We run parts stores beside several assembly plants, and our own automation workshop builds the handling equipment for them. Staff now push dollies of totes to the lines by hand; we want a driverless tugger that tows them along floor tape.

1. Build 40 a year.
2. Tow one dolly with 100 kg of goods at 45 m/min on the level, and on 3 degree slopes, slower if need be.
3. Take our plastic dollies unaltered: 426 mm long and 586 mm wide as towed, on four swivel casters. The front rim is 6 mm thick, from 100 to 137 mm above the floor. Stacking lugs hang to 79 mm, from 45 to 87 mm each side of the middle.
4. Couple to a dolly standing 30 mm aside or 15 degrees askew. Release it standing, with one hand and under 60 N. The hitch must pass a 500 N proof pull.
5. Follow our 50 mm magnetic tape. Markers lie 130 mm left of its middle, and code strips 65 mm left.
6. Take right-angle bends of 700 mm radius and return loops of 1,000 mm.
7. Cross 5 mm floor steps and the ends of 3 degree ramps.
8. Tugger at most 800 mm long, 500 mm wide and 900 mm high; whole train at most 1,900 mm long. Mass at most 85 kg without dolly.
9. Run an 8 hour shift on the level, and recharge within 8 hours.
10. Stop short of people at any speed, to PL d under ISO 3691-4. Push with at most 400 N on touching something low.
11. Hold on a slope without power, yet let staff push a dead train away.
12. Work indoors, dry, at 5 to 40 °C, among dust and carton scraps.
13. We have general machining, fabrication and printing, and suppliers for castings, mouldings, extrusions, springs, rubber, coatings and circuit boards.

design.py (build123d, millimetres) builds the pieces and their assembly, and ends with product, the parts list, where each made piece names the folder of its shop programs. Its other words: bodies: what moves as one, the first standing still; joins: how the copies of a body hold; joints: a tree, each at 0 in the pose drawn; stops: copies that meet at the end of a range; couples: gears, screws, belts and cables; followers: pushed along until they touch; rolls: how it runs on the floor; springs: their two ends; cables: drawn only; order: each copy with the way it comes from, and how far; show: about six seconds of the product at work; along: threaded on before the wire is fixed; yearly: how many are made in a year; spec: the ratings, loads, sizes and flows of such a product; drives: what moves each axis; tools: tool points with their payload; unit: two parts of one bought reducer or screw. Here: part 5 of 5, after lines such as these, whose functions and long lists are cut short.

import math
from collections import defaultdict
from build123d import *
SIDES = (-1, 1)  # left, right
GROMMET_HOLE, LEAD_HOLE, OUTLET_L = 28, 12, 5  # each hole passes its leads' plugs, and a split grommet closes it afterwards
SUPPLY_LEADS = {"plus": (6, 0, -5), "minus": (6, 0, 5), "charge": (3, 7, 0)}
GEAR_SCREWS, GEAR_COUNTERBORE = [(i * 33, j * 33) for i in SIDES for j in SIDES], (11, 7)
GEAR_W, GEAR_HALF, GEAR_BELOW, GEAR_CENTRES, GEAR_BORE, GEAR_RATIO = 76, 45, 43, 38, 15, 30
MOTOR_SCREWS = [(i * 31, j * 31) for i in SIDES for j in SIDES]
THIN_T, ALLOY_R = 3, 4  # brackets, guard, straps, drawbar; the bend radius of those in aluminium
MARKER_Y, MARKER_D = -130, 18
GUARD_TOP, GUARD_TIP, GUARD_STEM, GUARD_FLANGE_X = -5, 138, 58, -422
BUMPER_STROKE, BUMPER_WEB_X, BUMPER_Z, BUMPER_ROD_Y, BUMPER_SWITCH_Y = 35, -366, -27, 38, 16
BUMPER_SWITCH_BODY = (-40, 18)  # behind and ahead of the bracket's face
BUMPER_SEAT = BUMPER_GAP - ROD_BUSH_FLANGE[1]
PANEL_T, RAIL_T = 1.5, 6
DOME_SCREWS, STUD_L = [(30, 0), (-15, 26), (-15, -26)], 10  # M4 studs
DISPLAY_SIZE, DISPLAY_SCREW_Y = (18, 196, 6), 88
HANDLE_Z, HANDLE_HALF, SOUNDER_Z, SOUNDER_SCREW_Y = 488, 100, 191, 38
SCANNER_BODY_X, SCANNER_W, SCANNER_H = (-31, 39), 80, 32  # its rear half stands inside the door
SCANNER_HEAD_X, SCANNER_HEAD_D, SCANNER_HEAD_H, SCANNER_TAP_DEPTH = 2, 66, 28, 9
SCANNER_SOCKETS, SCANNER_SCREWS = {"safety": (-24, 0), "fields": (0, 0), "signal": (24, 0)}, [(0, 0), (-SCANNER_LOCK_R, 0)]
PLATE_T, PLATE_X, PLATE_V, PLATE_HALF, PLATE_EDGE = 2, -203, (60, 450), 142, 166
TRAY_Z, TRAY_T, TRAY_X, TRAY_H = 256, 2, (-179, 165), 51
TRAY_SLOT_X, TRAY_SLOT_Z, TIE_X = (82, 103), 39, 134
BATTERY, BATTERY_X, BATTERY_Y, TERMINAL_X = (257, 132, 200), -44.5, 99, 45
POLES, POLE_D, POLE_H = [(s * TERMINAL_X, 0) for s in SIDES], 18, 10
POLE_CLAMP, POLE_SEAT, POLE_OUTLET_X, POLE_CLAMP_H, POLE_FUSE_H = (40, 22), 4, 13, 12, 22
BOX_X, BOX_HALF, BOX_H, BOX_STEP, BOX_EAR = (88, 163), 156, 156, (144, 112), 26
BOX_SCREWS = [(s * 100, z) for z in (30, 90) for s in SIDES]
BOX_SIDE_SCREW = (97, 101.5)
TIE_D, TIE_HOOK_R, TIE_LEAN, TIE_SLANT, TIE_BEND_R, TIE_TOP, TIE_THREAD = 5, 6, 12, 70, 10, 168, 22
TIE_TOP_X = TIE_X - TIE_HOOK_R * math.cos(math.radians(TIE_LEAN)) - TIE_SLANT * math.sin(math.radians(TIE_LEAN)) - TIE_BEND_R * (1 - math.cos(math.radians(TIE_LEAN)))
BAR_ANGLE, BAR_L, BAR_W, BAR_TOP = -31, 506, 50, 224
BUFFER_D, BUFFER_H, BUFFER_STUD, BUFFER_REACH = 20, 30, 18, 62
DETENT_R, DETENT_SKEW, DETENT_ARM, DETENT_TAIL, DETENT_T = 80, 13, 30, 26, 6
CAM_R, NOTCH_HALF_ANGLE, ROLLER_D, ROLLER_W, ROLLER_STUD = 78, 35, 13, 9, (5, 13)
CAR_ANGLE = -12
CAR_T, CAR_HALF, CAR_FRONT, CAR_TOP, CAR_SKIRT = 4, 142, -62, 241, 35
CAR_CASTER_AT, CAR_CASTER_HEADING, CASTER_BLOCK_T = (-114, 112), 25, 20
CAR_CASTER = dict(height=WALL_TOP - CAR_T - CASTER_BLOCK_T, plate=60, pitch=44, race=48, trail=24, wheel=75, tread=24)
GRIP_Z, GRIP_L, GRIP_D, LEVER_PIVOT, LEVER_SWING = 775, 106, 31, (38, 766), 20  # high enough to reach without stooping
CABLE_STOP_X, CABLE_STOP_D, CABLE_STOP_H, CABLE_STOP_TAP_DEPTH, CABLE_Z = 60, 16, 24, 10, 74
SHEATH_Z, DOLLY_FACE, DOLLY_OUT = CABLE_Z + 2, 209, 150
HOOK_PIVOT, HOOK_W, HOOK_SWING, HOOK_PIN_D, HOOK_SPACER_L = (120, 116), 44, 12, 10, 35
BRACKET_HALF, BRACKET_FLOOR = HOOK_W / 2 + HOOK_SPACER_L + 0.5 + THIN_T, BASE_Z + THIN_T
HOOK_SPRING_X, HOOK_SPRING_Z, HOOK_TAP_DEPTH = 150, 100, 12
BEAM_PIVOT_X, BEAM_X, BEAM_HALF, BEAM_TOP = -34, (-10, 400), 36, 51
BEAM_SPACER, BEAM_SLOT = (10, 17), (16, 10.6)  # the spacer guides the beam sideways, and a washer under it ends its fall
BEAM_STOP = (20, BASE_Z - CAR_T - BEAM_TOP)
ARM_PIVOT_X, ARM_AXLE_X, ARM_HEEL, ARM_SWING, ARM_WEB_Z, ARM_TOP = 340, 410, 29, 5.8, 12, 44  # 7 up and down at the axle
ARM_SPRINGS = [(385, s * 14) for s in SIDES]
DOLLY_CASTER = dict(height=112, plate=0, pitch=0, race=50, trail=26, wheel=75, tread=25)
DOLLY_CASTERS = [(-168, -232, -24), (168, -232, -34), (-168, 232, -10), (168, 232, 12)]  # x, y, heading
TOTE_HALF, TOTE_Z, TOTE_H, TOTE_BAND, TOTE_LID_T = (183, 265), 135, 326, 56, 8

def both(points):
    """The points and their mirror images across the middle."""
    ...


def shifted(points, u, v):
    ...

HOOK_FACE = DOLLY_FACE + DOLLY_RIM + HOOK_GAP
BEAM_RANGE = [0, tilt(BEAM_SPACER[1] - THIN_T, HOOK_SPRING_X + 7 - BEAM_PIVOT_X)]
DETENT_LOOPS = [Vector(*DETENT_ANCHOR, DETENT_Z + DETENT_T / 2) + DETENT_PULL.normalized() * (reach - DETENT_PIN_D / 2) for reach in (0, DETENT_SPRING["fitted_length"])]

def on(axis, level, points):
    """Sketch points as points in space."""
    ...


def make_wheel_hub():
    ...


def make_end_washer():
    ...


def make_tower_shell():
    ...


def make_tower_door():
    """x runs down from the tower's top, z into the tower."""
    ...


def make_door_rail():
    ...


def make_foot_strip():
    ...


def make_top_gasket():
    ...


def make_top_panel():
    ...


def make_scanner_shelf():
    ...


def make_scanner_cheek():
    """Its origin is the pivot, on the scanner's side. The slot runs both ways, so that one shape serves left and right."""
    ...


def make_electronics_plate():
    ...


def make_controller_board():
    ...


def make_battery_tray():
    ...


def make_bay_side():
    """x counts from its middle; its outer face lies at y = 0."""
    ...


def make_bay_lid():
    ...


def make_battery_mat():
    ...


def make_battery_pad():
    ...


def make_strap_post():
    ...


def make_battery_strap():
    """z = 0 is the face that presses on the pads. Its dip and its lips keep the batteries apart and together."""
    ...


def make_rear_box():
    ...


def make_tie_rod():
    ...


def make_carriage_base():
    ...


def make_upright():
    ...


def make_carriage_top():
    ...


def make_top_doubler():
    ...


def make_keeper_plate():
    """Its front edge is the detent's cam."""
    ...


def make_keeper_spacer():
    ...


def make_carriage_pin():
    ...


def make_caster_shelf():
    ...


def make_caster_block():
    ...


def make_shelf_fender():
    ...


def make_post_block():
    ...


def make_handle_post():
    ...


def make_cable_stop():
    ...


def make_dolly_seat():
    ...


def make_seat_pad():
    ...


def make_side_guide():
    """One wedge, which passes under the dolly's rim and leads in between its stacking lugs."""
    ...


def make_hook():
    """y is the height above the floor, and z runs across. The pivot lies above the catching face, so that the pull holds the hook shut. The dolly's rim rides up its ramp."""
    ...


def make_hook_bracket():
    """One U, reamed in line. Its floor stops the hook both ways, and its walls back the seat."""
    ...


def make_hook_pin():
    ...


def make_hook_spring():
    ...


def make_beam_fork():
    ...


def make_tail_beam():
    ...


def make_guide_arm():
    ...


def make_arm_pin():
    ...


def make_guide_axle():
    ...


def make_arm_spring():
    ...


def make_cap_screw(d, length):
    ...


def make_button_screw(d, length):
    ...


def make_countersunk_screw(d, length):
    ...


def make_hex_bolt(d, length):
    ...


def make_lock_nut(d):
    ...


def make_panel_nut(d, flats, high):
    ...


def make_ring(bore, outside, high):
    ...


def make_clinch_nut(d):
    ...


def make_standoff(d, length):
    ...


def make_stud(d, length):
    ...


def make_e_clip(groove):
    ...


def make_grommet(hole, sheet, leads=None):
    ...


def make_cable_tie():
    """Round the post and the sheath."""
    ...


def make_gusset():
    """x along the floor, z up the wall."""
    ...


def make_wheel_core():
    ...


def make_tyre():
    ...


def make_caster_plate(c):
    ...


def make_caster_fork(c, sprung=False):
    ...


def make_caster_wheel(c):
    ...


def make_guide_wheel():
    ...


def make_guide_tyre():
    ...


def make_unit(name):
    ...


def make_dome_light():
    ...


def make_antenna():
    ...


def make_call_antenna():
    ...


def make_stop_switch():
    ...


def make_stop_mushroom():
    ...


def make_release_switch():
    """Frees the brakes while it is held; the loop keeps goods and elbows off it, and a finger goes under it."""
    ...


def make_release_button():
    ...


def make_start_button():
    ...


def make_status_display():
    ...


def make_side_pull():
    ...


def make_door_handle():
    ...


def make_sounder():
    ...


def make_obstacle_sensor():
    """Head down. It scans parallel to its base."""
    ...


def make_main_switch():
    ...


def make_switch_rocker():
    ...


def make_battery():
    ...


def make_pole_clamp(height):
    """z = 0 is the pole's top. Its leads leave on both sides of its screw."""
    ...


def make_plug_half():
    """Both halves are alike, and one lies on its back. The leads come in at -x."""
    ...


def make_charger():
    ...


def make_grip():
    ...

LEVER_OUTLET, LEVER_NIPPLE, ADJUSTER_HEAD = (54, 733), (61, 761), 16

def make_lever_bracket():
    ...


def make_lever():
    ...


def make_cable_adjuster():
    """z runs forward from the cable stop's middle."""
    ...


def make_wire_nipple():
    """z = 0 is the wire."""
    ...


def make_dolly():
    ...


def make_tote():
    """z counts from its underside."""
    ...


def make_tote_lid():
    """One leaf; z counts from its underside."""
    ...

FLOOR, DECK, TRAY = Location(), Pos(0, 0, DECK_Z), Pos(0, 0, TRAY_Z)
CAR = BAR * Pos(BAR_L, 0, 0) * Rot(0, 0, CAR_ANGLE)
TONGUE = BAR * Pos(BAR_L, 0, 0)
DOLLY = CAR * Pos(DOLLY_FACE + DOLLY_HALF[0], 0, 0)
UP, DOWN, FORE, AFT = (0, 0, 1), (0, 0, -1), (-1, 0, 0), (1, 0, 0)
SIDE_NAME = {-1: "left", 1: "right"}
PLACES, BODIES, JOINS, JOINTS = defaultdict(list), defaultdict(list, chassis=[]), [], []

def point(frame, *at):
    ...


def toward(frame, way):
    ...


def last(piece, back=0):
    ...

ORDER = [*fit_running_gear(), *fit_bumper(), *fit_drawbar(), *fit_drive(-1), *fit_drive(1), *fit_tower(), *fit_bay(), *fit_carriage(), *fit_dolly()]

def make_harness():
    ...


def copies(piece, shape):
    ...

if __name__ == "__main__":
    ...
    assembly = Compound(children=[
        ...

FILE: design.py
        *copies("Wheel hub", make_wheel_hub()),  # Wheel hub
        *copies("End washer", make_end_washer()),  # End washer
        *copies("Wheel core", make_wheel_core()),  # Wheel core
        *copies("Tyre", make_tyre()),  # Tyre
        *copies("Tower shell", make_tower_shell()),  # Tower shell
        *copies("Wall grommet", make_grommet(GROMMET_HOLE, PLATE_T, SUPPLY_LEADS)),  # Wall grommet
        *copies("Coax grommet", make_grommet(LEAD_HOLE, PANEL_T)),  # Coax grommet
        *copies("Door rail", make_door_rail()),  # Door rail
        *copies("Foot strip", make_foot_strip()),  # Foot strip
        *copies("Electronics plate", make_electronics_plate()),  # Electronics plate
        *copies("Controller board", make_controller_board()),  # Controller board
        *copies("Motor driver", make_unit("Motor driver")),  # Motor driver
        *copies("Contactor", make_unit("Contactor")),  # Contactor
        *copies("Precharge relay", make_unit("Precharge relay")),  # Precharge relay
        *copies("Fuse holder", make_unit("Fuse holder")),  # Fuse holder
        *copies("Terminal block", make_unit("Terminal block")),  # Terminal block
        *copies("Safety relay", make_unit("Safety relay")),  # Safety relay
        *copies("Radio", make_unit("Radio")),  # Radio
        *copies("Side pull", make_side_pull()),  # Side pull
        *copies("Top gasket", make_top_gasket()),  # Top gasket
        *copies("Top panel", make_top_panel()),  # Top panel
        *copies("Dome light", make_dome_light()),  # Dome light
        *copies("Status display", make_status_display()),  # Status display
        *copies("Antenna", make_antenna()),  # Antenna

        *copies("Antenna nut", make_panel_nut(6.35, 9, 2)),  # Antenna nut
        *copies("Stop switch", make_stop_switch()),  # Stop switch
        *copies("Stop mushroom", make_stop_mushroom()),  # Stop mushroom
        *copies("Release switch", make_release_switch()),  # Release switch
        *copies("Release button", make_release_button()),  # Release button
        *copies("Start button", make_start_button()),  # Start button
        *copies("Tower door", make_tower_door()),  # Tower door
        *copies("Door handle", make_door_handle()),  # Door handle
        *copies("Sounder", make_sounder()),  # Sounder
        *copies("Scanner shelf", make_scanner_shelf()),  # Scanner shelf
        *copies("Scanner cheek", make_scanner_cheek()),  # Scanner cheek
        *copies("Obstacle sensor", make_obstacle_sensor()),  # Obstacle sensor
        *copies("Battery tray", make_battery_tray()),  # Battery tray
        *copies("Bay side", make_bay_side()),  # Bay side
        *copies("Battery mat", make_battery_mat()),  # Battery mat
        *copies("Strap post", make_strap_post()),  # Strap post
        *copies("Battery pad", make_battery_pad()),  # Battery pad
        *copies("Main switch", make_main_switch()),  # Main switch
        *copies("Switch rocker", make_switch_rocker()),  # Switch rocker
        *copies("Battery", make_battery()),  # Battery
        *copies("Battery strap", make_battery_strap()),  # Battery strap
        *copies("Battery socket", make_plug_half()),  # Battery socket
        *copies("Battery plug", make_plug_half()),  # Battery plug
        *copies("Pole fuse", make_pole_clamp(POLE_FUSE_H)),  # Pole fuse
        *copies("Pole clamp", make_pole_clamp(POLE_CLAMP_H)),  # Pole clamp
        *copies("Tie rod", make_tie_rod()),  # Tie rod
        *copies("Rear box", make_rear_box()),  # Rear box
        *copies("Charger", make_charger()),  # Charger
        *copies("Bay lid", make_bay_lid()),  # Bay lid
        *copies("Call antenna", make_call_antenna()),  # Call antenna
        *copies("Carriage base", make_carriage_base()),  # Carriage base
        *copies("Gusset", make_gusset()),  # Gusset
        *copies("Black gusset", make_gusset()),  # Black gusset
        *copies("Upright", make_upright()),  # Upright
        *copies("Sheath grommet", make_grommet(LEAD_HOLE, CAR_T)),  # Sheath grommet
        *copies("Caster shelf", make_caster_shelf()),  # Caster shelf
        *copies("Shelf fender", make_shelf_fender()),  # Shelf fender
        *copies("Caster block", make_caster_block()),  # Caster block
        *copies("Carriage caster plate", make_caster_plate(CAR_CASTER)),  # Carriage caster plate
        *copies("Carriage caster fork", make_caster_fork(CAR_CASTER)),  # Carriage caster fork
        *copies("Carriage caster wheel", make_caster_wheel(CAR_CASTER)),  # Carriage caster wheel
        *copies("Cable stop", make_cable_stop()),  # Cable stop
        *copies("Cable adjuster", make_cable_adjuster()),  # Cable adjuster
        *copies("Beam fork", make_beam_fork()),  # Beam fork
        *copies("Hook bracket", make_hook_bracket()),  # Hook bracket
        *copies("Tail beam", make_tail_beam()),  # Tail beam
        *copies("Beam stop", make_ring(6.4, *BEAM_STOP)),  # Beam stop
        *copies("Beam spacer", make_ring(6.4, *BEAM_SPACER)),  # Beam spacer
        *copies("Hook spring", make_hook_spring()),  # Hook spring
        *copies("Hook", make_hook()),  # Hook
        *copies("Wire nipple", make_wire_nipple()),  # Wire nipple
        *copies("Hook spacer", make_ring(HOOK_PIN_D + 0.2, 16, HOOK_SPACER_L)),  # Hook spacer
        *copies("Hook pin", make_hook_pin()),  # Hook pin
        *copies("Dolly seat", make_dolly_seat()),  # Dolly seat
        *copies("Seat pad", make_seat_pad()),  # Seat pad
        *copies("Side guide", make_side_guide()),  # Side guide
        *copies("Guide arm", make_guide_arm()),  # Guide arm
        *copies("Arm spring", make_arm_spring()),  # Arm spring
        *copies("Guide axle", make_guide_axle()),  # Guide axle
        *copies("Arm pin", make_arm_pin()),  # Arm pin
        *copies("Guide wheel", make_guide_wheel()),  # Guide wheel
        *copies("Guide tyre", make_guide_tyre()),  # Guide tyre
        *copies("Carriage top", make_carriage_top()),  # Carriage top
        *copies("Top doubler", make_top_doubler()),  # Top doubler
        *copies("Post block", make_post_block()),  # Post block
        *copies("Handle post", make_handle_post()),  # Handle post
        *copies("Lever bracket", make_lever_bracket()),  # Lever bracket
        *copies("Lever", make_lever()),  # Lever
        *copies("Grip", make_grip()),  # Grip
        *copies("Cable tie", make_cable_tie()),  # Cable tie
        *copies("Carriage pin", make_carriage_pin()),  # Carriage pin
        *copies("Keeper spacer", make_keeper_spacer()),  # Keeper spacer
        *copies("Keeper plate", make_keeper_plate()),  # Keeper plate
        *copies("Dolly", make_dolly()),  # Dolly
        *copies("Dolly fork", make_caster_fork(DOLLY_CASTER)),  # Dolly fork
        *copies("Dolly wheel", make_caster_wheel(DOLLY_CASTER)),  # Dolly wheel
        *copies("Tote", make_tote()),  # Tote
        *copies("Tote lid", make_tote_lid()),  # Tote lid
        *copies("Black screw M4x8", make_cap_screw(4, 8)),  # Black screw M4x8
        *copies("Black screw M6x10", make_cap_screw(6, 10)),  # Black screw M6x10
        *copies("Black screw M6x16", make_cap_screw(6, 16)),  # Black screw M6x16
        *copies("Black screw M6x8", make_cap_screw(6, 8)),  # Black screw M6x8
        *copies("Button screw M3x6", make_button_screw(3, 6)),  # Button screw M3x6
        *copies("Button screw M4x10", make_button_screw(4, 10)),  # Button screw M4x10
        *copies("Button screw M4x12", make_button_screw(4, 12)),  # Button screw M4x12
        *copies("Button screw M4x6", make_button_screw(4, 6)),  # Button screw M4x6
        *copies("Button screw M4x8", make_button_screw(4, 8)),  # Button screw M4x8
        *copies("Button screw M5x12", make_button_screw(5, 12)),  # Button screw M5x12
        *copies("Button screw M5x16", make_button_screw(5, 16)),  # Button screw M5x16
        *copies("Button screw M5x8", make_button_screw(5, 8)),  # Button screw M5x8
        *copies("Button screw M6x10", make_button_screw(6, 10)),  # Button screw M6x10
        *copies("Button screw M6x12", make_button_screw(6, 12)),  # Button screw M6x12
        *copies("Button screw M6x16", make_button_screw(6, 16)),  # Button screw M6x16
        *copies("Button screw M6x20", make_button_screw(6, 20)),  # Button screw M6x20
        *copies("Button screw M6x35", make_button_screw(6, 35)),  # Button screw M6x35
        *copies("Button screw M6x40", make_button_screw(6, 40)),  # Button screw M6x40
        *copies("Button screw M8x12", make_button_screw(8, 12)),  # Button screw M8x12
        *copies("Button screw M8x16", make_button_screw(8, 16)),  # Button screw M8x16
        *copies("Button screw M8x20", make_button_screw(8, 20)),  # Button screw M8x20
        *copies("Cap screw M5x12", make_cap_screw(5, 12)),  # Cap screw M5x12
        *copies("Cap screw M5x16", make_cap_screw(5, 16)),  # Cap screw M5x16
        *copies("Cap screw M6x10", make_cap_screw(6, 10)),  # Cap screw M6x10
        *copies("Cap screw M6x12", make_cap_screw(6, 12)),  # Cap screw M6x12
        *copies("Cap screw M6x16", make_cap_screw(6, 16)),  # Cap screw M6x16
        *copies("Cap screw M6x20", make_cap_screw(6, 20)),  # Cap screw M6x20
        *copies("Cap screw M6x40", make_cap_screw(6, 40)),  # Cap screw M6x40
        *copies("Cap screw M6x60", make_cap_screw(6, 60)),  # Cap screw M6x60
        *copies("Clinch nut M4", make_clinch_nut(4)),  # Clinch nut M4
        *copies("Clinch nut M5", make_clinch_nut(5)),  # Clinch nut M5
        *copies("Countersunk screw M4x16", make_countersunk_screw(4, 16)),  # Countersunk screw M4x16
        *copies("Countersunk screw M5x16", make_countersunk_screw(5, 16)),  # Countersunk screw M5x16
        *copies("Countersunk screw M6x20", make_countersunk_screw(6, 20)),  # Countersunk screw M6x20
        *copies("DIN E clip 6", make_e_clip(6)),  # DIN E clip 6
        *copies("DIN E clip 8", make_e_clip(8)),  # DIN E clip 8
        *copies("Heavy washer M6", make_ring(6.4, 17, 3)),  # Heavy washer M6
        *copies("Hex bolt M6x16", make_hex_bolt(6, 16)),  # Hex bolt M6x16
        *copies("Hex bolt M8x16", make_hex_bolt(8, 16)),  # Hex bolt M8x16
        *copies("Hex bolt M8x20", make_hex_bolt(8, 20)),  # Hex bolt M8x20
        *copies("Lock nut M10", make_lock_nut(10)),  # Lock nut M10
        *copies("Lock nut M4", make_lock_nut(4)),  # Lock nut M4
        *copies("Lock nut M5", make_lock_nut(5)),  # Lock nut M5
        *copies("Lock nut M6", make_lock_nut(6)),  # Lock nut M6
        *copies("Lock nut M8", make_lock_nut(8)),  # Lock nut M8
        *copies("Nylon washer M10", make_ring(10.5, 20, 2)),  # Nylon washer M10
        *copies("Panel nut M16", make_panel_nut(16, 19, 3)),  # Panel nut M16
        *copies("Panel nut M18", make_panel_nut(18, 24, 4)),  # Panel nut M18
        *copies("Panel nut M22", make_panel_nut(22, 27, 5)),  # Panel nut M22
        *copies("Standoff M3x10", make_standoff(3, 10)),  # Standoff M3x10
        *copies("Standoff M4x4", make_standoff(4, 4)),  # Standoff M4x4
        *copies("Standoff M4x6", make_standoff(4, 6)),  # Standoff M4x6
        *copies("Standoff M5x6", make_standoff(5, 6)),  # Standoff M5x6
        *copies("Stud M5x12", make_stud(5, 12)),  # Stud M5x12
        *copies("Thin nut M12", make_panel_nut(12, 18, 6)),  # Thin nut M12
        *copies("Thin nut M6", make_panel_nut(6, 10, 3)),  # Thin nut M6
        *copies("Washer M10", make_ring(10.5, 20, 2)),  # Washer M10
        *copies("Washer M6", make_ring(6.4, 12, 1.6)),  # Washer M6
        *copies("Washer M8", make_ring(8.4, 16, 1.6)),  # Washer M8
    ])

GREY_GREEN, BLUE = "#a9b0a0 paint", "#6ab2f0 plastic"
MADE = {  # material, finish
    ("mild steel S235", "#b4b9b6 paint"): ["Deck"],
    ("mild steel S235", GREY_GREEN): ["Foot strip"],
    ("mild steel S235", "zinc steel"): ["Caster stool", "Bumper bracket", "Bumper slider", "Bearing retainer", "Tie rod", "Drawbar",
                                        "Carriage base", "Carriage top", "Caster shelf", "Hook bracket", "Beam fork", "Guide arm", "Detent lever"],
    ("wear steel 450 HB", "zinc steel"): ["Keeper plate"],
    ("mild steel S235", "black paint"): ["Bumper hoop", "Guard boss"],
    ("mild steel S235", "white paint"): ["Front guard"],
    ("steel DC01", GREY_GREEN): ["Tower shell", "Battery tray", "Bay side"],
    ("stainless steel 304", "stainless steel"): ["Top panel"],
    ("steel C45", "blackened steel"): ["Axle"],
    ("steel C45", "zinc steel"): ["Pivot pin", "Carriage pin", "Float pin", "Hook pin", "Arm pin", "Guide axle"],
    ("free-cutting steel 11SMnPb30", "zinc steel"): ["Tray post", "Bumper rod", "Bearing spacer", "Inner spacer", "End washer", "Keeper spacer", "Detent post"],
    ("spring steel", "steel"): ["Bumper spring", "Hook spring", "Arm spring", "Detent spring"],
    ("aluminium 6061-T6", "aluminium"): ["Motor mount", "Door rail", "Pivot base", "Upright", "Top doubler", "Swivel block", "Drawbar tongue", "Post block", "Handle post", "Strap post", "Cable stop", "Hook", "Dolly seat"],
    ("aluminium 6061-T6", "black paint"): ["Wheel hub", "Caster block"],
    ("aluminium 5052-H32", "aluminium"): ["Hatch", "Sensor bracket", "Electronics plate", "Battery strap", "Rear box", "Tail beam"],
    ("aluminium 5052-H32", "black paint"): ["Scanner shelf", "Scanner cheek"],
    ("aluminium 5052-H32", GREY_GREEN): ["Tower door", "Bay lid"],
    ("acetal (POM)", "white plastic"): ["Hoop guide", "Seat pad", "Side guide"],
    ("acetal (POM)", "black plastic"): ["Shelf fender"],
    ("PA12", "black plastic"): ["Sensor housing"],
    ("rubber EPDM", "black rubber"): ["Battery mat"],
    ("foam", "black rubber"): ["Hatch gasket", "Top gasket", "Battery pad"],  # closed-cell EPDM, about 0.05 MPa when squeezed by a third
    ("FR4", "green plastic"): ["Controller board", "Guide board"],
    ("phosphor bronze", "bronze"): ["Hanger roller"],
}
# Machine screws that end in a tapped hole, standoff or clinch nut take medium threadlocker, except on the batteries' poles.
STANDARD = {"Cap screw": "ISO4762", "Black screw": "ISO4762", "Button screw": "ISO7380", "Countersunk screw": "ISO10642", "Hex bolt": "ISO4017", "Lock nut": "ISO10511", "Washer": "ISO7089", "Nylon washer": "NYLON",
            "Clinch nut": "CLINCH", "Stud": "STUD", "Standoff": "STANDOFF", "DIN E clip": "DIN6799"}
GEARBOX = "right-angle worm gearbox 30:1, not self-locking, keyed hollow shaft 15, lip seals"
MOTOR = "brushless motor 24 V 100 W 3000 rpm with spring-applied holding brake 0.3 N m, hand release with monitoring switch, and encoder 1000 ppr"
WHEEL, FRONT, SMALL = "drive wheel 150 x 40, urethane on aluminium", "spring-loaded swivel caster 75", "swivel caster 75"
DOLLY_NAME, TOTE_NAME, LEVER_NAME = "plastic dolly 586 x 426 on four swivel casters 75", "folding tote 530 x 366 x 326 with lid", "cycle brake lever, 22.2 clamp"
STOP_NAME, LIMIT_NAME, MAIN_NAME = "emergency stop switch 22 mm, mushroom 40, 2 NC, 24 V 3 A", "plunger limit switch M12, NC, 24 V 1 A, 36 mm travel, with return spring", "snap-in rocker main switch 32 V 30 A"
RELEASE_NAME, PLUG_NAME, GUIDE_NAME = "push button 16 mm with guard loop, 2 NO, 24 V 2 A", "two-pole battery connector 50 A, mated pair", "wheel 65 x 24, solid rubber tyre, plain bore 10"
ROLLER_NAME, GUSSET_NAME = "cam follower 13 x 9 on needles, stud M5", "gusset bracket 40 x 40 x 20"


def thread(male, d, pitch, start, end):
    return {"male": male, "d": d, "pitch": pitch, "from": list(start), "to": list(end)}


def tapped(d, pitch, axis, start, end, points):
    return [thread(False, d, pitch, a, b) for a, b in zip(on(axis, start, points), on(axis, end, points))]


def studs(points):
    return [thread(True, 4, 0.7, (*p, 0), (*p, -STUD_L)) for p in points]


def bought(name, material, finish, grams, *threads, **more):
    return {"bought": name, "material": material, "finish": finish, "grams": grams, **({"threads": list(threads)} if threads else {}), **more}


def panel_nut(name, d, pitch, high, grams):
    return bought(name, "brass", "nickel", grams, thread(False, d, pitch, (0, 0, 0), (0, 0, high)))


PIECES = {name: {"folder": name.lower().replace(" ", "_"), "material": material, "finish": finish} for (material, finish), names in MADE.items() for name in names}
PIECES |= {name: {"bought": f"{STANDARD[kind]} {size}", "finish": {"Black screw": "blackened steel", "Nylon washer": "white plastic"}.get(kind, "zinc steel")}
           for name in PLACES for kind, _, size in [name.rpartition(" ")] if kind in STANDARD}
PIECES["Tie rod"]["threads"] = [thread(True, TIE_D, 0.8, (TIE_TOP_X - TIE_X, 0, TIE_TOP - TRAY_SLOT_Z), (TIE_TOP_X - TIE_X, 0, TIE_TOP - TRAY_SLOT_Z - TIE_THREAD))]
PIECES |= {
    "Tapping screw": {"bought": "TAPPING 2.9x9.5"}, "Dowel": {"bought": "ISO2338 6x16"}, "Thin nut M6": {"bought": "ISO4035 M6"}, "Thin nut M12": {"bought": "ISO4035 M12x1"},
    "Diamond pin": bought("diamond locating pin, hardened and ground, shank 6 p6 x 11, head 5.95 x 5", "steel", "steel", 3),
    "Bearing inner ring": {"bought": "BEARING 6004"}, "Bearing outer ring": {"bought": "BEARING 6004"},
    "Heavy washer M6": bought("washer DIN 7349 6.4 x 17 x 3", "steel", "zinc steel", 4.6), "Hanger spacer": bought("spacer 8 x 4.3 x 4", "steel", "zinc steel", 1.1),
    "Beam spacer": bought("spacer 10 x 6.4 x 17", "steel", "zinc steel", 6), "Beam stop": bought("spacer 20 x 6.4 x 5", "steel", "zinc steel", 11), "Hook spacer": bought("spacer 16 x 10.2 x 35", "PA6", "white plastic", 4.7),
    "Cable clip": bought("self-adhesive cable clip", "PA6", "white plastic", 0.4), "Cable tie": bought("cable tie 4 x 140", "PA6", "black plastic", 0.6), "Hoop tie": bought("cable tie 4 x 100", "PA6", "white plastic", 0.4),
    "Roller stud": bought(ROLLER_NAME, "steel", "steel", 5, thread(True, ROLLER_STUD[0], 0.8, (0, 0, 0.5 - DETENT_T), (0, 0, -ROLLER_STUD[1]))), "Roller": bought(ROLLER_NAME, "steel", "steel", 6),
    "Wire nipple": bought("screw-on barrel nipple 8 x 14 for wire to 2 mm", "brass", "brass", 5),
    "Circlip": bought("circlip DIN 471 20 x 1.2", "spring steel", "blackened steel", 1.3),
    "Gear key": bought("parallel key DIN 6885 A 5 x 5 x 40", "steel", "steel", 8), "Hub key": bought("parallel key DIN 6885 A 6 x 6 x 25", "steel", "steel", 7),
    "Flanged bush": bought("flanged bush 16 x 20 x 12, oil-filled", "sintered bronze", "bronze", 12),
    "Rod bush": bought("flanged bush 8 x 10 x 4, dry-running polymer", "PA6-GF30", "dark grey plastic", 0.3),
    "Motor grommet": bought("split strain-relief grommet for 4 motor leads, for a 28 hole in 4 mm", "rubber", "black rubber", 5),
    "Sensor grommet": bought("split strain-relief grommet for 4 leads, for a 28 hole in 4 mm", "rubber", "black rubber", 5),
    "Wall grommet": bought("split strain-relief grommet for 3 leads, for a 28 hole in 2 mm", "rubber", "black rubber", 4),
    "Lead grommet": bought("split grommet for a 12 hole in 3 mm", "rubber", "black rubber", 0.6), "Sheath grommet": bought("grommet for a 12 hole in 4 mm", "rubber", "black rubber", 0.7),
    "Coax grommet": bought("split grommet for a 12 hole in 1.5 mm", "rubber", "black rubber", 0.5), "Guide grommet": bought("split oval grommet for a 12 x 26 slot in 3 mm", "rubber", "black rubber", 1.8),
    "Rubber buffer": bought("rubber buffer 20 x 30 with M6 x 18 stud", "rubber", "black rubber", 20, thread(True, 6, 1, (0, 0, 0), (0, 0, -BUFFER_STUD))),
    "Tube plug": bought("tube plug 20 x 1.5", "LDPE", "black plastic", 2), "Gusset": bought(GUSSET_NAME, "aluminium", "aluminium", 22), "Black gusset": bought(f"{GUSSET_NAME}, black", "aluminium", "black paint", 22),
    "Panel nut M16": panel_nut("panel nut M16 x 1", 16, 1, 3, 3), "Panel nut M18": panel_nut("panel nut M18 x 1", 18, 1, 4, 8), "Panel nut M22": panel_nut("panel nut M22 x 1", 22, 1, 5, 10), "Antenna nut": panel_nut("SMA nut 1/4-36", 6.35, 0.706, 2, 0.6),
    "Gear case": bought(GEARBOX, "aluminium", "#8b908d paint", 1000, *[one for s in SIDES for one in tapped(6, 1, "z", s * GEAR_W / 2, s * (GEAR_W / 2 - 14), GEAR_SCREWS)], *tapped(5, 0.8, "x", -GEAR_HALF, 12 - GEAR_HALF, shifted(MOTOR_SCREWS, GEAR_CENTRES, 0))),
    "Gear output": bought(GEARBOX, "bronze", "bronze", 480), "Gear worm": bought(GEARBOX, "steel", "steel", 130),
    "Motor stator": bought(MOTOR, "aluminium", "#8b908d paint", 850), "Motor rotor": bought(MOTOR, "steel", "steel", 400), "Brake coil": bought(MOTOR, "steel", "zinc steel", 280), "Brake disc": bought(MOTOR, "steel", "steel", 30),
    "Encoder": bought(MOTOR, "PC", "black plastic", 25), "Motor cover": bought(MOTOR, "aluminium", "#636860 paint", 110), "Brake lever": bought(MOTOR, "steel", "zinc steel", 14),
    "Lever switch": bought(MOTOR, "PA6", "black plastic", 2), "Lever plunger": bought(MOTOR, "PA6", "red plastic", 0.1),
    "Wheel core": bought(WHEEL, "aluminium", "black paint", 420), "Tyre": bought(WHEEL, "TPU", "black rubber", 260),
    "Front caster plate": bought(FRONT, "steel", "zinc steel", 180), "Front caster fork": bought(FRONT, "steel", "zinc steel", 290), "Front caster wheel": bought(FRONT, "PA6", "black rubber", 130),
    "Carriage caster plate": bought(SMALL, "steel", "zinc steel", 120), "Carriage caster fork": bought(SMALL, "steel", "zinc steel", 150), "Carriage caster wheel": bought(SMALL, "PA6", "black rubber", 105),
    "Guide wheel": bought(GUIDE_NAME, "PA6", "black plastic", 45), "Guide tyre": bought(GUIDE_NAME, "rubber", "black rubber", 40),
    "Motor driver": bought("brushless motor driver 24 V 15 A peak, RS-485, two-channel safe torque off PL d, quick-stop input, encoder output", "aluminium", "dark grey paint", 320),
    "Contactor": bought("DC contactor 40 A with mirror contact, coil 24 V 2 W", "PBT-GF30", "black plastic", 180), "Precharge relay": bought("precharge relay 24 V 5 A with resistor 10 ohm 10 W and check contact", "PA6", "grey plastic", 60),
    "Fuse holder": bought("fuse holder with blade fuse 32 V 30 A", "PA6", "black plastic", 35), "Terminal block": bought("distribution terminal block, 2 poles, 60 A, with two outlets fused at 3 A", "PA6", "grey plastic", 120),
    "Safety relay": bought("configurable safety controller PL d, 24 V 5 W, 20 inputs, 10 outputs, speed monitor for two encoders", "PC", "yellow plastic", 420), "Radio": bought("radio module 2.4 GHz and 920 MHz, 5 V 1 W", "ABS", "grey plastic", 70),
    "Dome light": bought("LED dome light 24 V 2 W, with steel studs", "PC", "white plastic", 90, *studs(DOME_SCREWS)),
    "Antenna": bought("whip antenna 2.4 GHz, SMA bulkhead", "ABS", "black plastic", 18, thread(True, 6.35, 0.706, (0, 0, 0), (0, 0, -11))),
    "Call antenna": bought("stub antenna 920 MHz, SMA bulkhead", "ABS", "black plastic", 20, thread(True, 6.35, 0.706, (0, 0, 0), (0, 0, -11))),
    "Stop switch": bought(STOP_NAME, "PA6", "black plastic", 50, thread(True, 22, 1, (0, 0, 0), (0, 0, -16))), "Stop mushroom": bought(STOP_NAME, "PA6", "red plastic", 8),
    "Release switch": bought(RELEASE_NAME, "PA6", "black plastic", 16, thread(True, 16, 1, (0, 0, 0), (0, 0, -12))), "Release button": bought(RELEASE_NAME, "PA6", "#4a1c1c plastic", 1.5),
    "Start button": bought("lit push button 16 mm, 24 V 1 A", "PC", "#3050e0 plastic", 12, thread(True, 16, 1, (0, 0, 0), (0, 0, -12))),
    "Status display": bought("LED bar display 24 V 0.5 W, serial input, with steel studs", "PC", "#d8dee8 plastic", 30, *studs(both([(0, DISPLAY_SCREW_Y)]))),
    "Side pull": bought("snap-in recessed pull 86 x 30", "PA6", "black plastic", 10), "Door handle": bought("bridge handle, 200 centres, M4", "PA6-GF30", "black plastic", 70, *tapped(4, 0.7, "z", 0, 10, both([(0, HANDLE_HALF)]))),
    "Sounder": bought("melody sounder 24 V 2 W", "ABS", "black plastic", 110, *tapped(4, 0.7, "z", 0, 10, both([(0, SOUNDER_SCREW_Y)]))),
    "Obstacle sensor": bought("safety laser scanner PL d, two OSSD outputs, four field sets chosen by inputs, 24 V 4 W, 3 m", "PC", "black plastic", 350,
                              *[one for s in SIDES for one in tapped(4, 0.7, "y", s * SCANNER_W / 2, s * (SCANNER_W / 2 - SCANNER_TAP_DEPTH), SCANNER_SCREWS)]),
    "Marker sensor": bought("magnetic marker sensor M18, 24 V 0.3 W", "PBT-GF30", "black plastic", 45, thread(True, MARKER_D, 1, (0, 0, -26), (0, 0, 36))),
    "Bumper switch": bought(LIMIT_NAME, "brass", "nickel", 28, thread(True, 12, 1, (0, 0, BUMPER_SWITCH_BODY[0]), (0, 0, BUMPER_SWITCH_BODY[1]))), "Switch plunger": bought(LIMIT_NAME, "steel", "steel", 7),
    "Main switch": bought(MAIN_NAME, "PA6", "black plastic", 35), "Switch rocker": bought(MAIN_NAME, "PA6", "#8c1c18 plastic", 3),
    "Battery": bought("sealed LiFePO4 battery 12.8 V 60 Ah, 257 x 132 x 200, with protection circuit and thermistor", "ABS", "black plastic", 9000, *tapped(6, 1, "z", BATTERY[2] + POLE_H, BATTERY[2], POLES)),
    "Pole clamp": bought("insulated battery terminal M6, 60 A", "brass", "black plastic", 30), "Pole fuse": bought("insulated battery terminal M6 with fuse 32 V 40 A", "brass", "red plastic", 50),
    "Battery socket": bought(PLUG_NAME, "PC", "red plastic", 40), "Battery plug": bought(PLUG_NAME, "PC", "red plastic", 40),
    "Charger": bought("charge controller 29.2 V 10 A DC with 15 A fuse, 50 A through terminals, charge socket and drive-inhibit contact", "aluminium", "black paint", 1600,
                      *tapped(4, 0.7, "x", BOX_X[1] - TRAY_T, BOX_X[1] - 12, BOX_SCREWS), *[one for s in SIDES for one in tapped(4, 0.7, "y", s * (BOX_HALF - TRAY_T), s * (BOX_HALF - 12), [BOX_SIDE_SCREW])]),
    "Grip": bought("cycle grip 22.2 x 106", "rubber", "black rubber", 45), "Lever bracket": bought(LEVER_NAME, "aluminium", "aluminium", 55), "Lever": bought(LEVER_NAME, "aluminium", "aluminium", 30),
    "Cable adjuster": bought("cable adjuster M6 with boot", "brass", "black rubber", 15, thread(True, 6, 1, (0, 0, ADJUSTER_HEAD), (0, 0, -CABLE_STOP_D / 2 - 4))),
    "Dolly": bought(DOLLY_NAME, "PP", BLUE, 3000, prop=True), "Dolly fork": bought(DOLLY_NAME, "steel", "zinc steel", 130, prop=True), "Dolly wheel": bought(DOLLY_NAME, "PA6", "#3a3c3c rubber", 100, prop=True),
    "Tote": bought(TOTE_NAME, "PP", BLUE, 1900, prop=True), "Tote lid": bought(TOTE_NAME, "PP", BLUE, 330, prop=True),
}
RANGE = {j["name"]: j.get("range") for j in JOINTS}
TRAILER_WHEELS = {j["name"]: 1 for j in JOINTS if j["name"].endswith("wheel") and any(word in j["name"] for word in ("carriage", "guide", "dolly"))}


def towing(distance, bar):
    return {"roll": distance, "drawbar swing": bar - BAR_ANGLE, "carriage swing": -CAR_ANGLE, **{name: -round(math.degrees(distance / 35)) for name in TRAILER_WHEELS},
            **{f"dolly caster {k + 1} swivel": -heading for k, (_, _, heading) in enumerate(DOLLY_CASTERS)}, **{f"{side} carriage caster swivel": -CAR_CASTER_HEADING for side in SIDE_NAME.values()}}


product = {
    "name": "Tape-guided dolly tugger",
    "yearly": 40,
    "pieces": PIECES,
    "bodies": BODIES,
    "joins": JOINS,
    "joints": JOINTS,
    "stops": [
        # The buffers end a swing softly; under a hard knock they give, and the tray posts stop the bar 7 degrees further on
        *[{"joint": "drawbar swing", "at": at, "between": ["Drawbar-1", f"Rubber buffer-{k + 1}"]} for k, at in enumerate(RANGE["drawbar swing"])],
        *[{"joint": "drawbar float", "at": at, "between": ["Drawbar-1", "Swivel block-1"]} for at in RANGE["drawbar float"]],
        *[{"joint": "carriage swing", "at": at, "between": ["Drawbar-1", f"Keeper spacer-{k + 1}"]} for k, at in enumerate(RANGE["carriage swing"])],
        *[{"joint": "tail beam", "at": at, "between": ["Tail beam-1", other]} for at, other in zip(BEAM_RANGE, ("Beam stop-1", last("Heavy washer M6")))],
        *[{"joint": "guide arm", "at": at, "between": ["Guide arm-1", "Tail beam-1"]} for at in RANGE["guide arm"]],
        {"joint": "bumper", "at": 0, "between": ["DIN E clip 6-1", "Bumper bracket-1"]}, {"joint": "bumper", "at": BUMPER_STROKE, "between": ["Bumper rod-1", "Rod bush-1"]},
        *[{"joint": "hook", "at": at, "between": ["Hook-1", "Hook bracket-1"]} for at in RANGE["hook"]],
        {"joint": "lever", "at": 0, "between": ["Lever-1", "Lever bracket-1"]}],
    "couples": [
        *[{"follows": f"{SIDE_NAME[s]} rotor", "drive": f"{SIDE_NAME[s]} wheel", "ratio": GEAR_RATIO, "between": [f"Gear worm-{k + 1}", f"Gear output-{k + 1}"], "unit": True} for k, s in enumerate(SIDES)],
        {"follows": "hook", "drive": "lever", "ratio": HOOK_SWING / LEVER_SWING, "cable": True}],
    "followers": [
        *[{"joint": f"{SIDE_NAME[s]} plunger", "between": [f"Switch plunger-{k + 1}", "Front guard-1"], "toward": -1} for k, s in enumerate(SIDES)],
        *[{"joint": f"{SIDE_NAME[s]} lever switch", "between": [f"Lever plunger-{k + 1}", f"Brake lever-{k + 1}"], "toward": 1} for k, s in enumerate(SIDES)],
        {"joint": "detent lever", "between": ["Roller-1", "Keeper plate-1"], "toward": 1}],
    "springs": [
        *[{"copy": f"Bumper spring-{k + 1}", "from": ["bumper", point(DECK, GUARD_FLANGE_X, s * BUMPER_ROD_Y, BUMPER_Z)], "to": ["chassis", point(DECK, GUARD_FLANGE_X + BUMPER_SEAT, s * BUMPER_ROD_Y, BUMPER_Z)]} for k, s in enumerate(SIDES)],
        *[{"copy": f"Arm spring-{k + 1}", "from": ["guide arm", point(CAR, *at, ARM_WEB_Z + THIN_T)], "to": ["tail beam", point(CAR, *at, BEAM_TOP - THIN_T)]} for k, at in enumerate(ARM_SPRINGS)],
        {"copy": "Detent spring-1", "from": ["drawbar float", point(TONGUE, *DETENT_LOOPS[0])], "to": ["detent lever", point(TONGUE, *DETENT_LOOPS[1])]},
        {"copy": "Hook spring-1", "from": ["carriage swing", point(CAR, HOOK_SPRING_X, 0, BRACKET_FLOOR)], "to": ["hook", point(CAR, HOOK_SPRING_X, 0, HOOK_SPRING_Z)]}],
    # 0.32 N m at 3000 rpm through 30:1 at 70%. The controller holds the wheel's 100 rpm to 95, which is 45 m/min; it takes bends at 12 m/min, and slopes and stations at 9.
    # The drivers' current limit is set to 9 N m a wheel when driving forward: 240 N of pull, where the nose would lift at 305 N.
    "drives": [{"joint": f"{SIDE_NAME[s]} wheel", "by": [f"Motor stator-{k + 1}", f"Motor rotor-{k + 1}"], "rated": 6.7, "peak": 13, "speed": 570, "brake": True} for k, s in enumerate(SIDES)],
    "rolls": {"along": list(FORE), "wheels": [[f"{SIDE_NAME[s]} {name}", f"{piece}-{k + 1}"] for name, piece in (("wheel", "Tyre"), ("front caster wheel", "Front caster wheel")) for k, s in enumerate(SIDES)]},
    "tools": [{"on": "Dolly-1", "at": point(DOLLY, 0, 0, TOTE_Z), "payload_kg": 100}],  # the load stands on the dolly's own casters and is towed, not carried

    # Rails
    #   24 V, 30 A: two batteries in series, 40 A fuse on the plus pole, red plug (it parts both poles), the charger's terminals, main switch, 30 A fuse, terminal block; 6 mm2 leads.
    #   29.2 V, 10 A: charge controller with its 15 A fuse, onto those terminals.
    #   24 V, 3 A twice: the terminal block's fused outlets, to the controller board and to the safety relay.
    #   24 V switched, 24 A peak: contactor to both motor drivers; 4 mm2 leads. The safety relay holds its coil, and also switches the brake coils' supply.
    #   The precharge relay first fills the drivers' capacitors through 10 ohms for 0.3 s, at 2.9 A at most, so that the contactor closes without a surge.
    #   5 V, 0.5 A: converter on the controller board, for its chips, the guide board and the radio.
    # Loads and inputs
    #   Each motor (12 A peak): its driver, by the black lead through its deck grommet. Each encoder: the same driver, grey lead. Drivers: RS-485 from the board; they report the batteries' voltage.
    #   Each brake (0.4 A): a transistor on the board, grey lead through the same grommet; without current the brake holds. A suppressor diode drops its coil at once.
    #   Guide board and marker sensor: board inputs, through the middle grommet. A watchdog chip resets a hung processor, which drops its 24 V run signal and the brakes.
    #   Each driver's grey safety lead: two torque-off channels and a quick-stop line from the safety relay, and the encoder's pulses back to it, from which it knows speed and turn.
    #   Contactor's mirror contact and precharge relay's check contact: safety relay, which does not reset unless both have opened. Torque-off and contactor each cut the drives alone.
    #   Stop button and the scanner's two safety outputs: safety relay. The drivers brake at 0.625 m/s2, for which a grip of 0.25 is enough; at rest, or after 1.2 s at the latest, torque and brake coils go off.
    #   The loaded train stops in 525 from 45 m/min. The brakes only hold: one alone keeps the train on a slope of 3 degrees.
    #   Both bumper switches (normally closed): safety relay; torque and brake coils go off at once. The stroke of 35 covers 27 from 12 m/min, and 25 from 9 m/min downhill.
    #   Scanner's fields: chosen by the safety relay through the field lead, by the wheels' speeds. They reach 700 ahead of the hoop above 12 m/min, 300 along a left or a right bend, and 250 up to 9 m/min.
    #   Its third lead takes the warning field, 200 beyond, to the board (24 V while clear), which slows to 9 m/min.
    #   Two seconds after the field is clear the sounder warns and the train goes on by itself, at 9 m/min for the first 300, so that the bumper covers what lies under the scanner's plane.
    #   Stop button, bumper, brake levers and charge cord also open the contactor, and only the start button resets it.
    #   Each brake lever's switch: safety relay, by the thin black lead through the motor's grommet. It opens within 5 degrees of the lever's rest; the drives then stay off, and display and sounder say why.
    #   Charger's cord contact: safety relay, which holds the contactor open while the cord is in.
    #   Release button: safety relay. While it is held, with torque off and the contactor proven open, both brakes are lifted, whatever the bumper says, so that the train can be pushed. Without power, the motors' levers do that.
    #   Dome light and sounder: transistors on the board. Display: 24 V and a serial line from the board. Antennas: coax to the radio. There is no fan.
    #   The frame carries no current; the green lead bonds the painted shell to the plate. The last two cables are the hook's Bowden sheath and wire.
    "cables": make_harness(),
    "order": ORDER,
    "show": [
        {"light": True, "seconds": 0.3},
        {"move": towing(500, 0), "seconds": 1.8},
        {"move": towing(900, 42), "seconds": 1.6},
        {"move": towing(1300, 0), "seconds": 1.5},
        {"move": {"lever": LEVER_SWING}, "seconds": 0.5},
        {"move": {"dolly": DOLLY_OUT}, "seconds": 0.8}],
    "spec": {
        "grams": 65000,
        "volts": 24, "watts": 280,
        # 500 N is the hitch's proof pull, with the tugger held down; starting 100 kg on a slope of 3 degrees asks about 120 N
        "loads": [{"on": "Hook-1", "newtons": 500, "way": toward(CAR, AFT), "at": point(CAR, HOOK_FACE, 0, 108)}, {"joint": "lever", "newtons": 60}]},
}
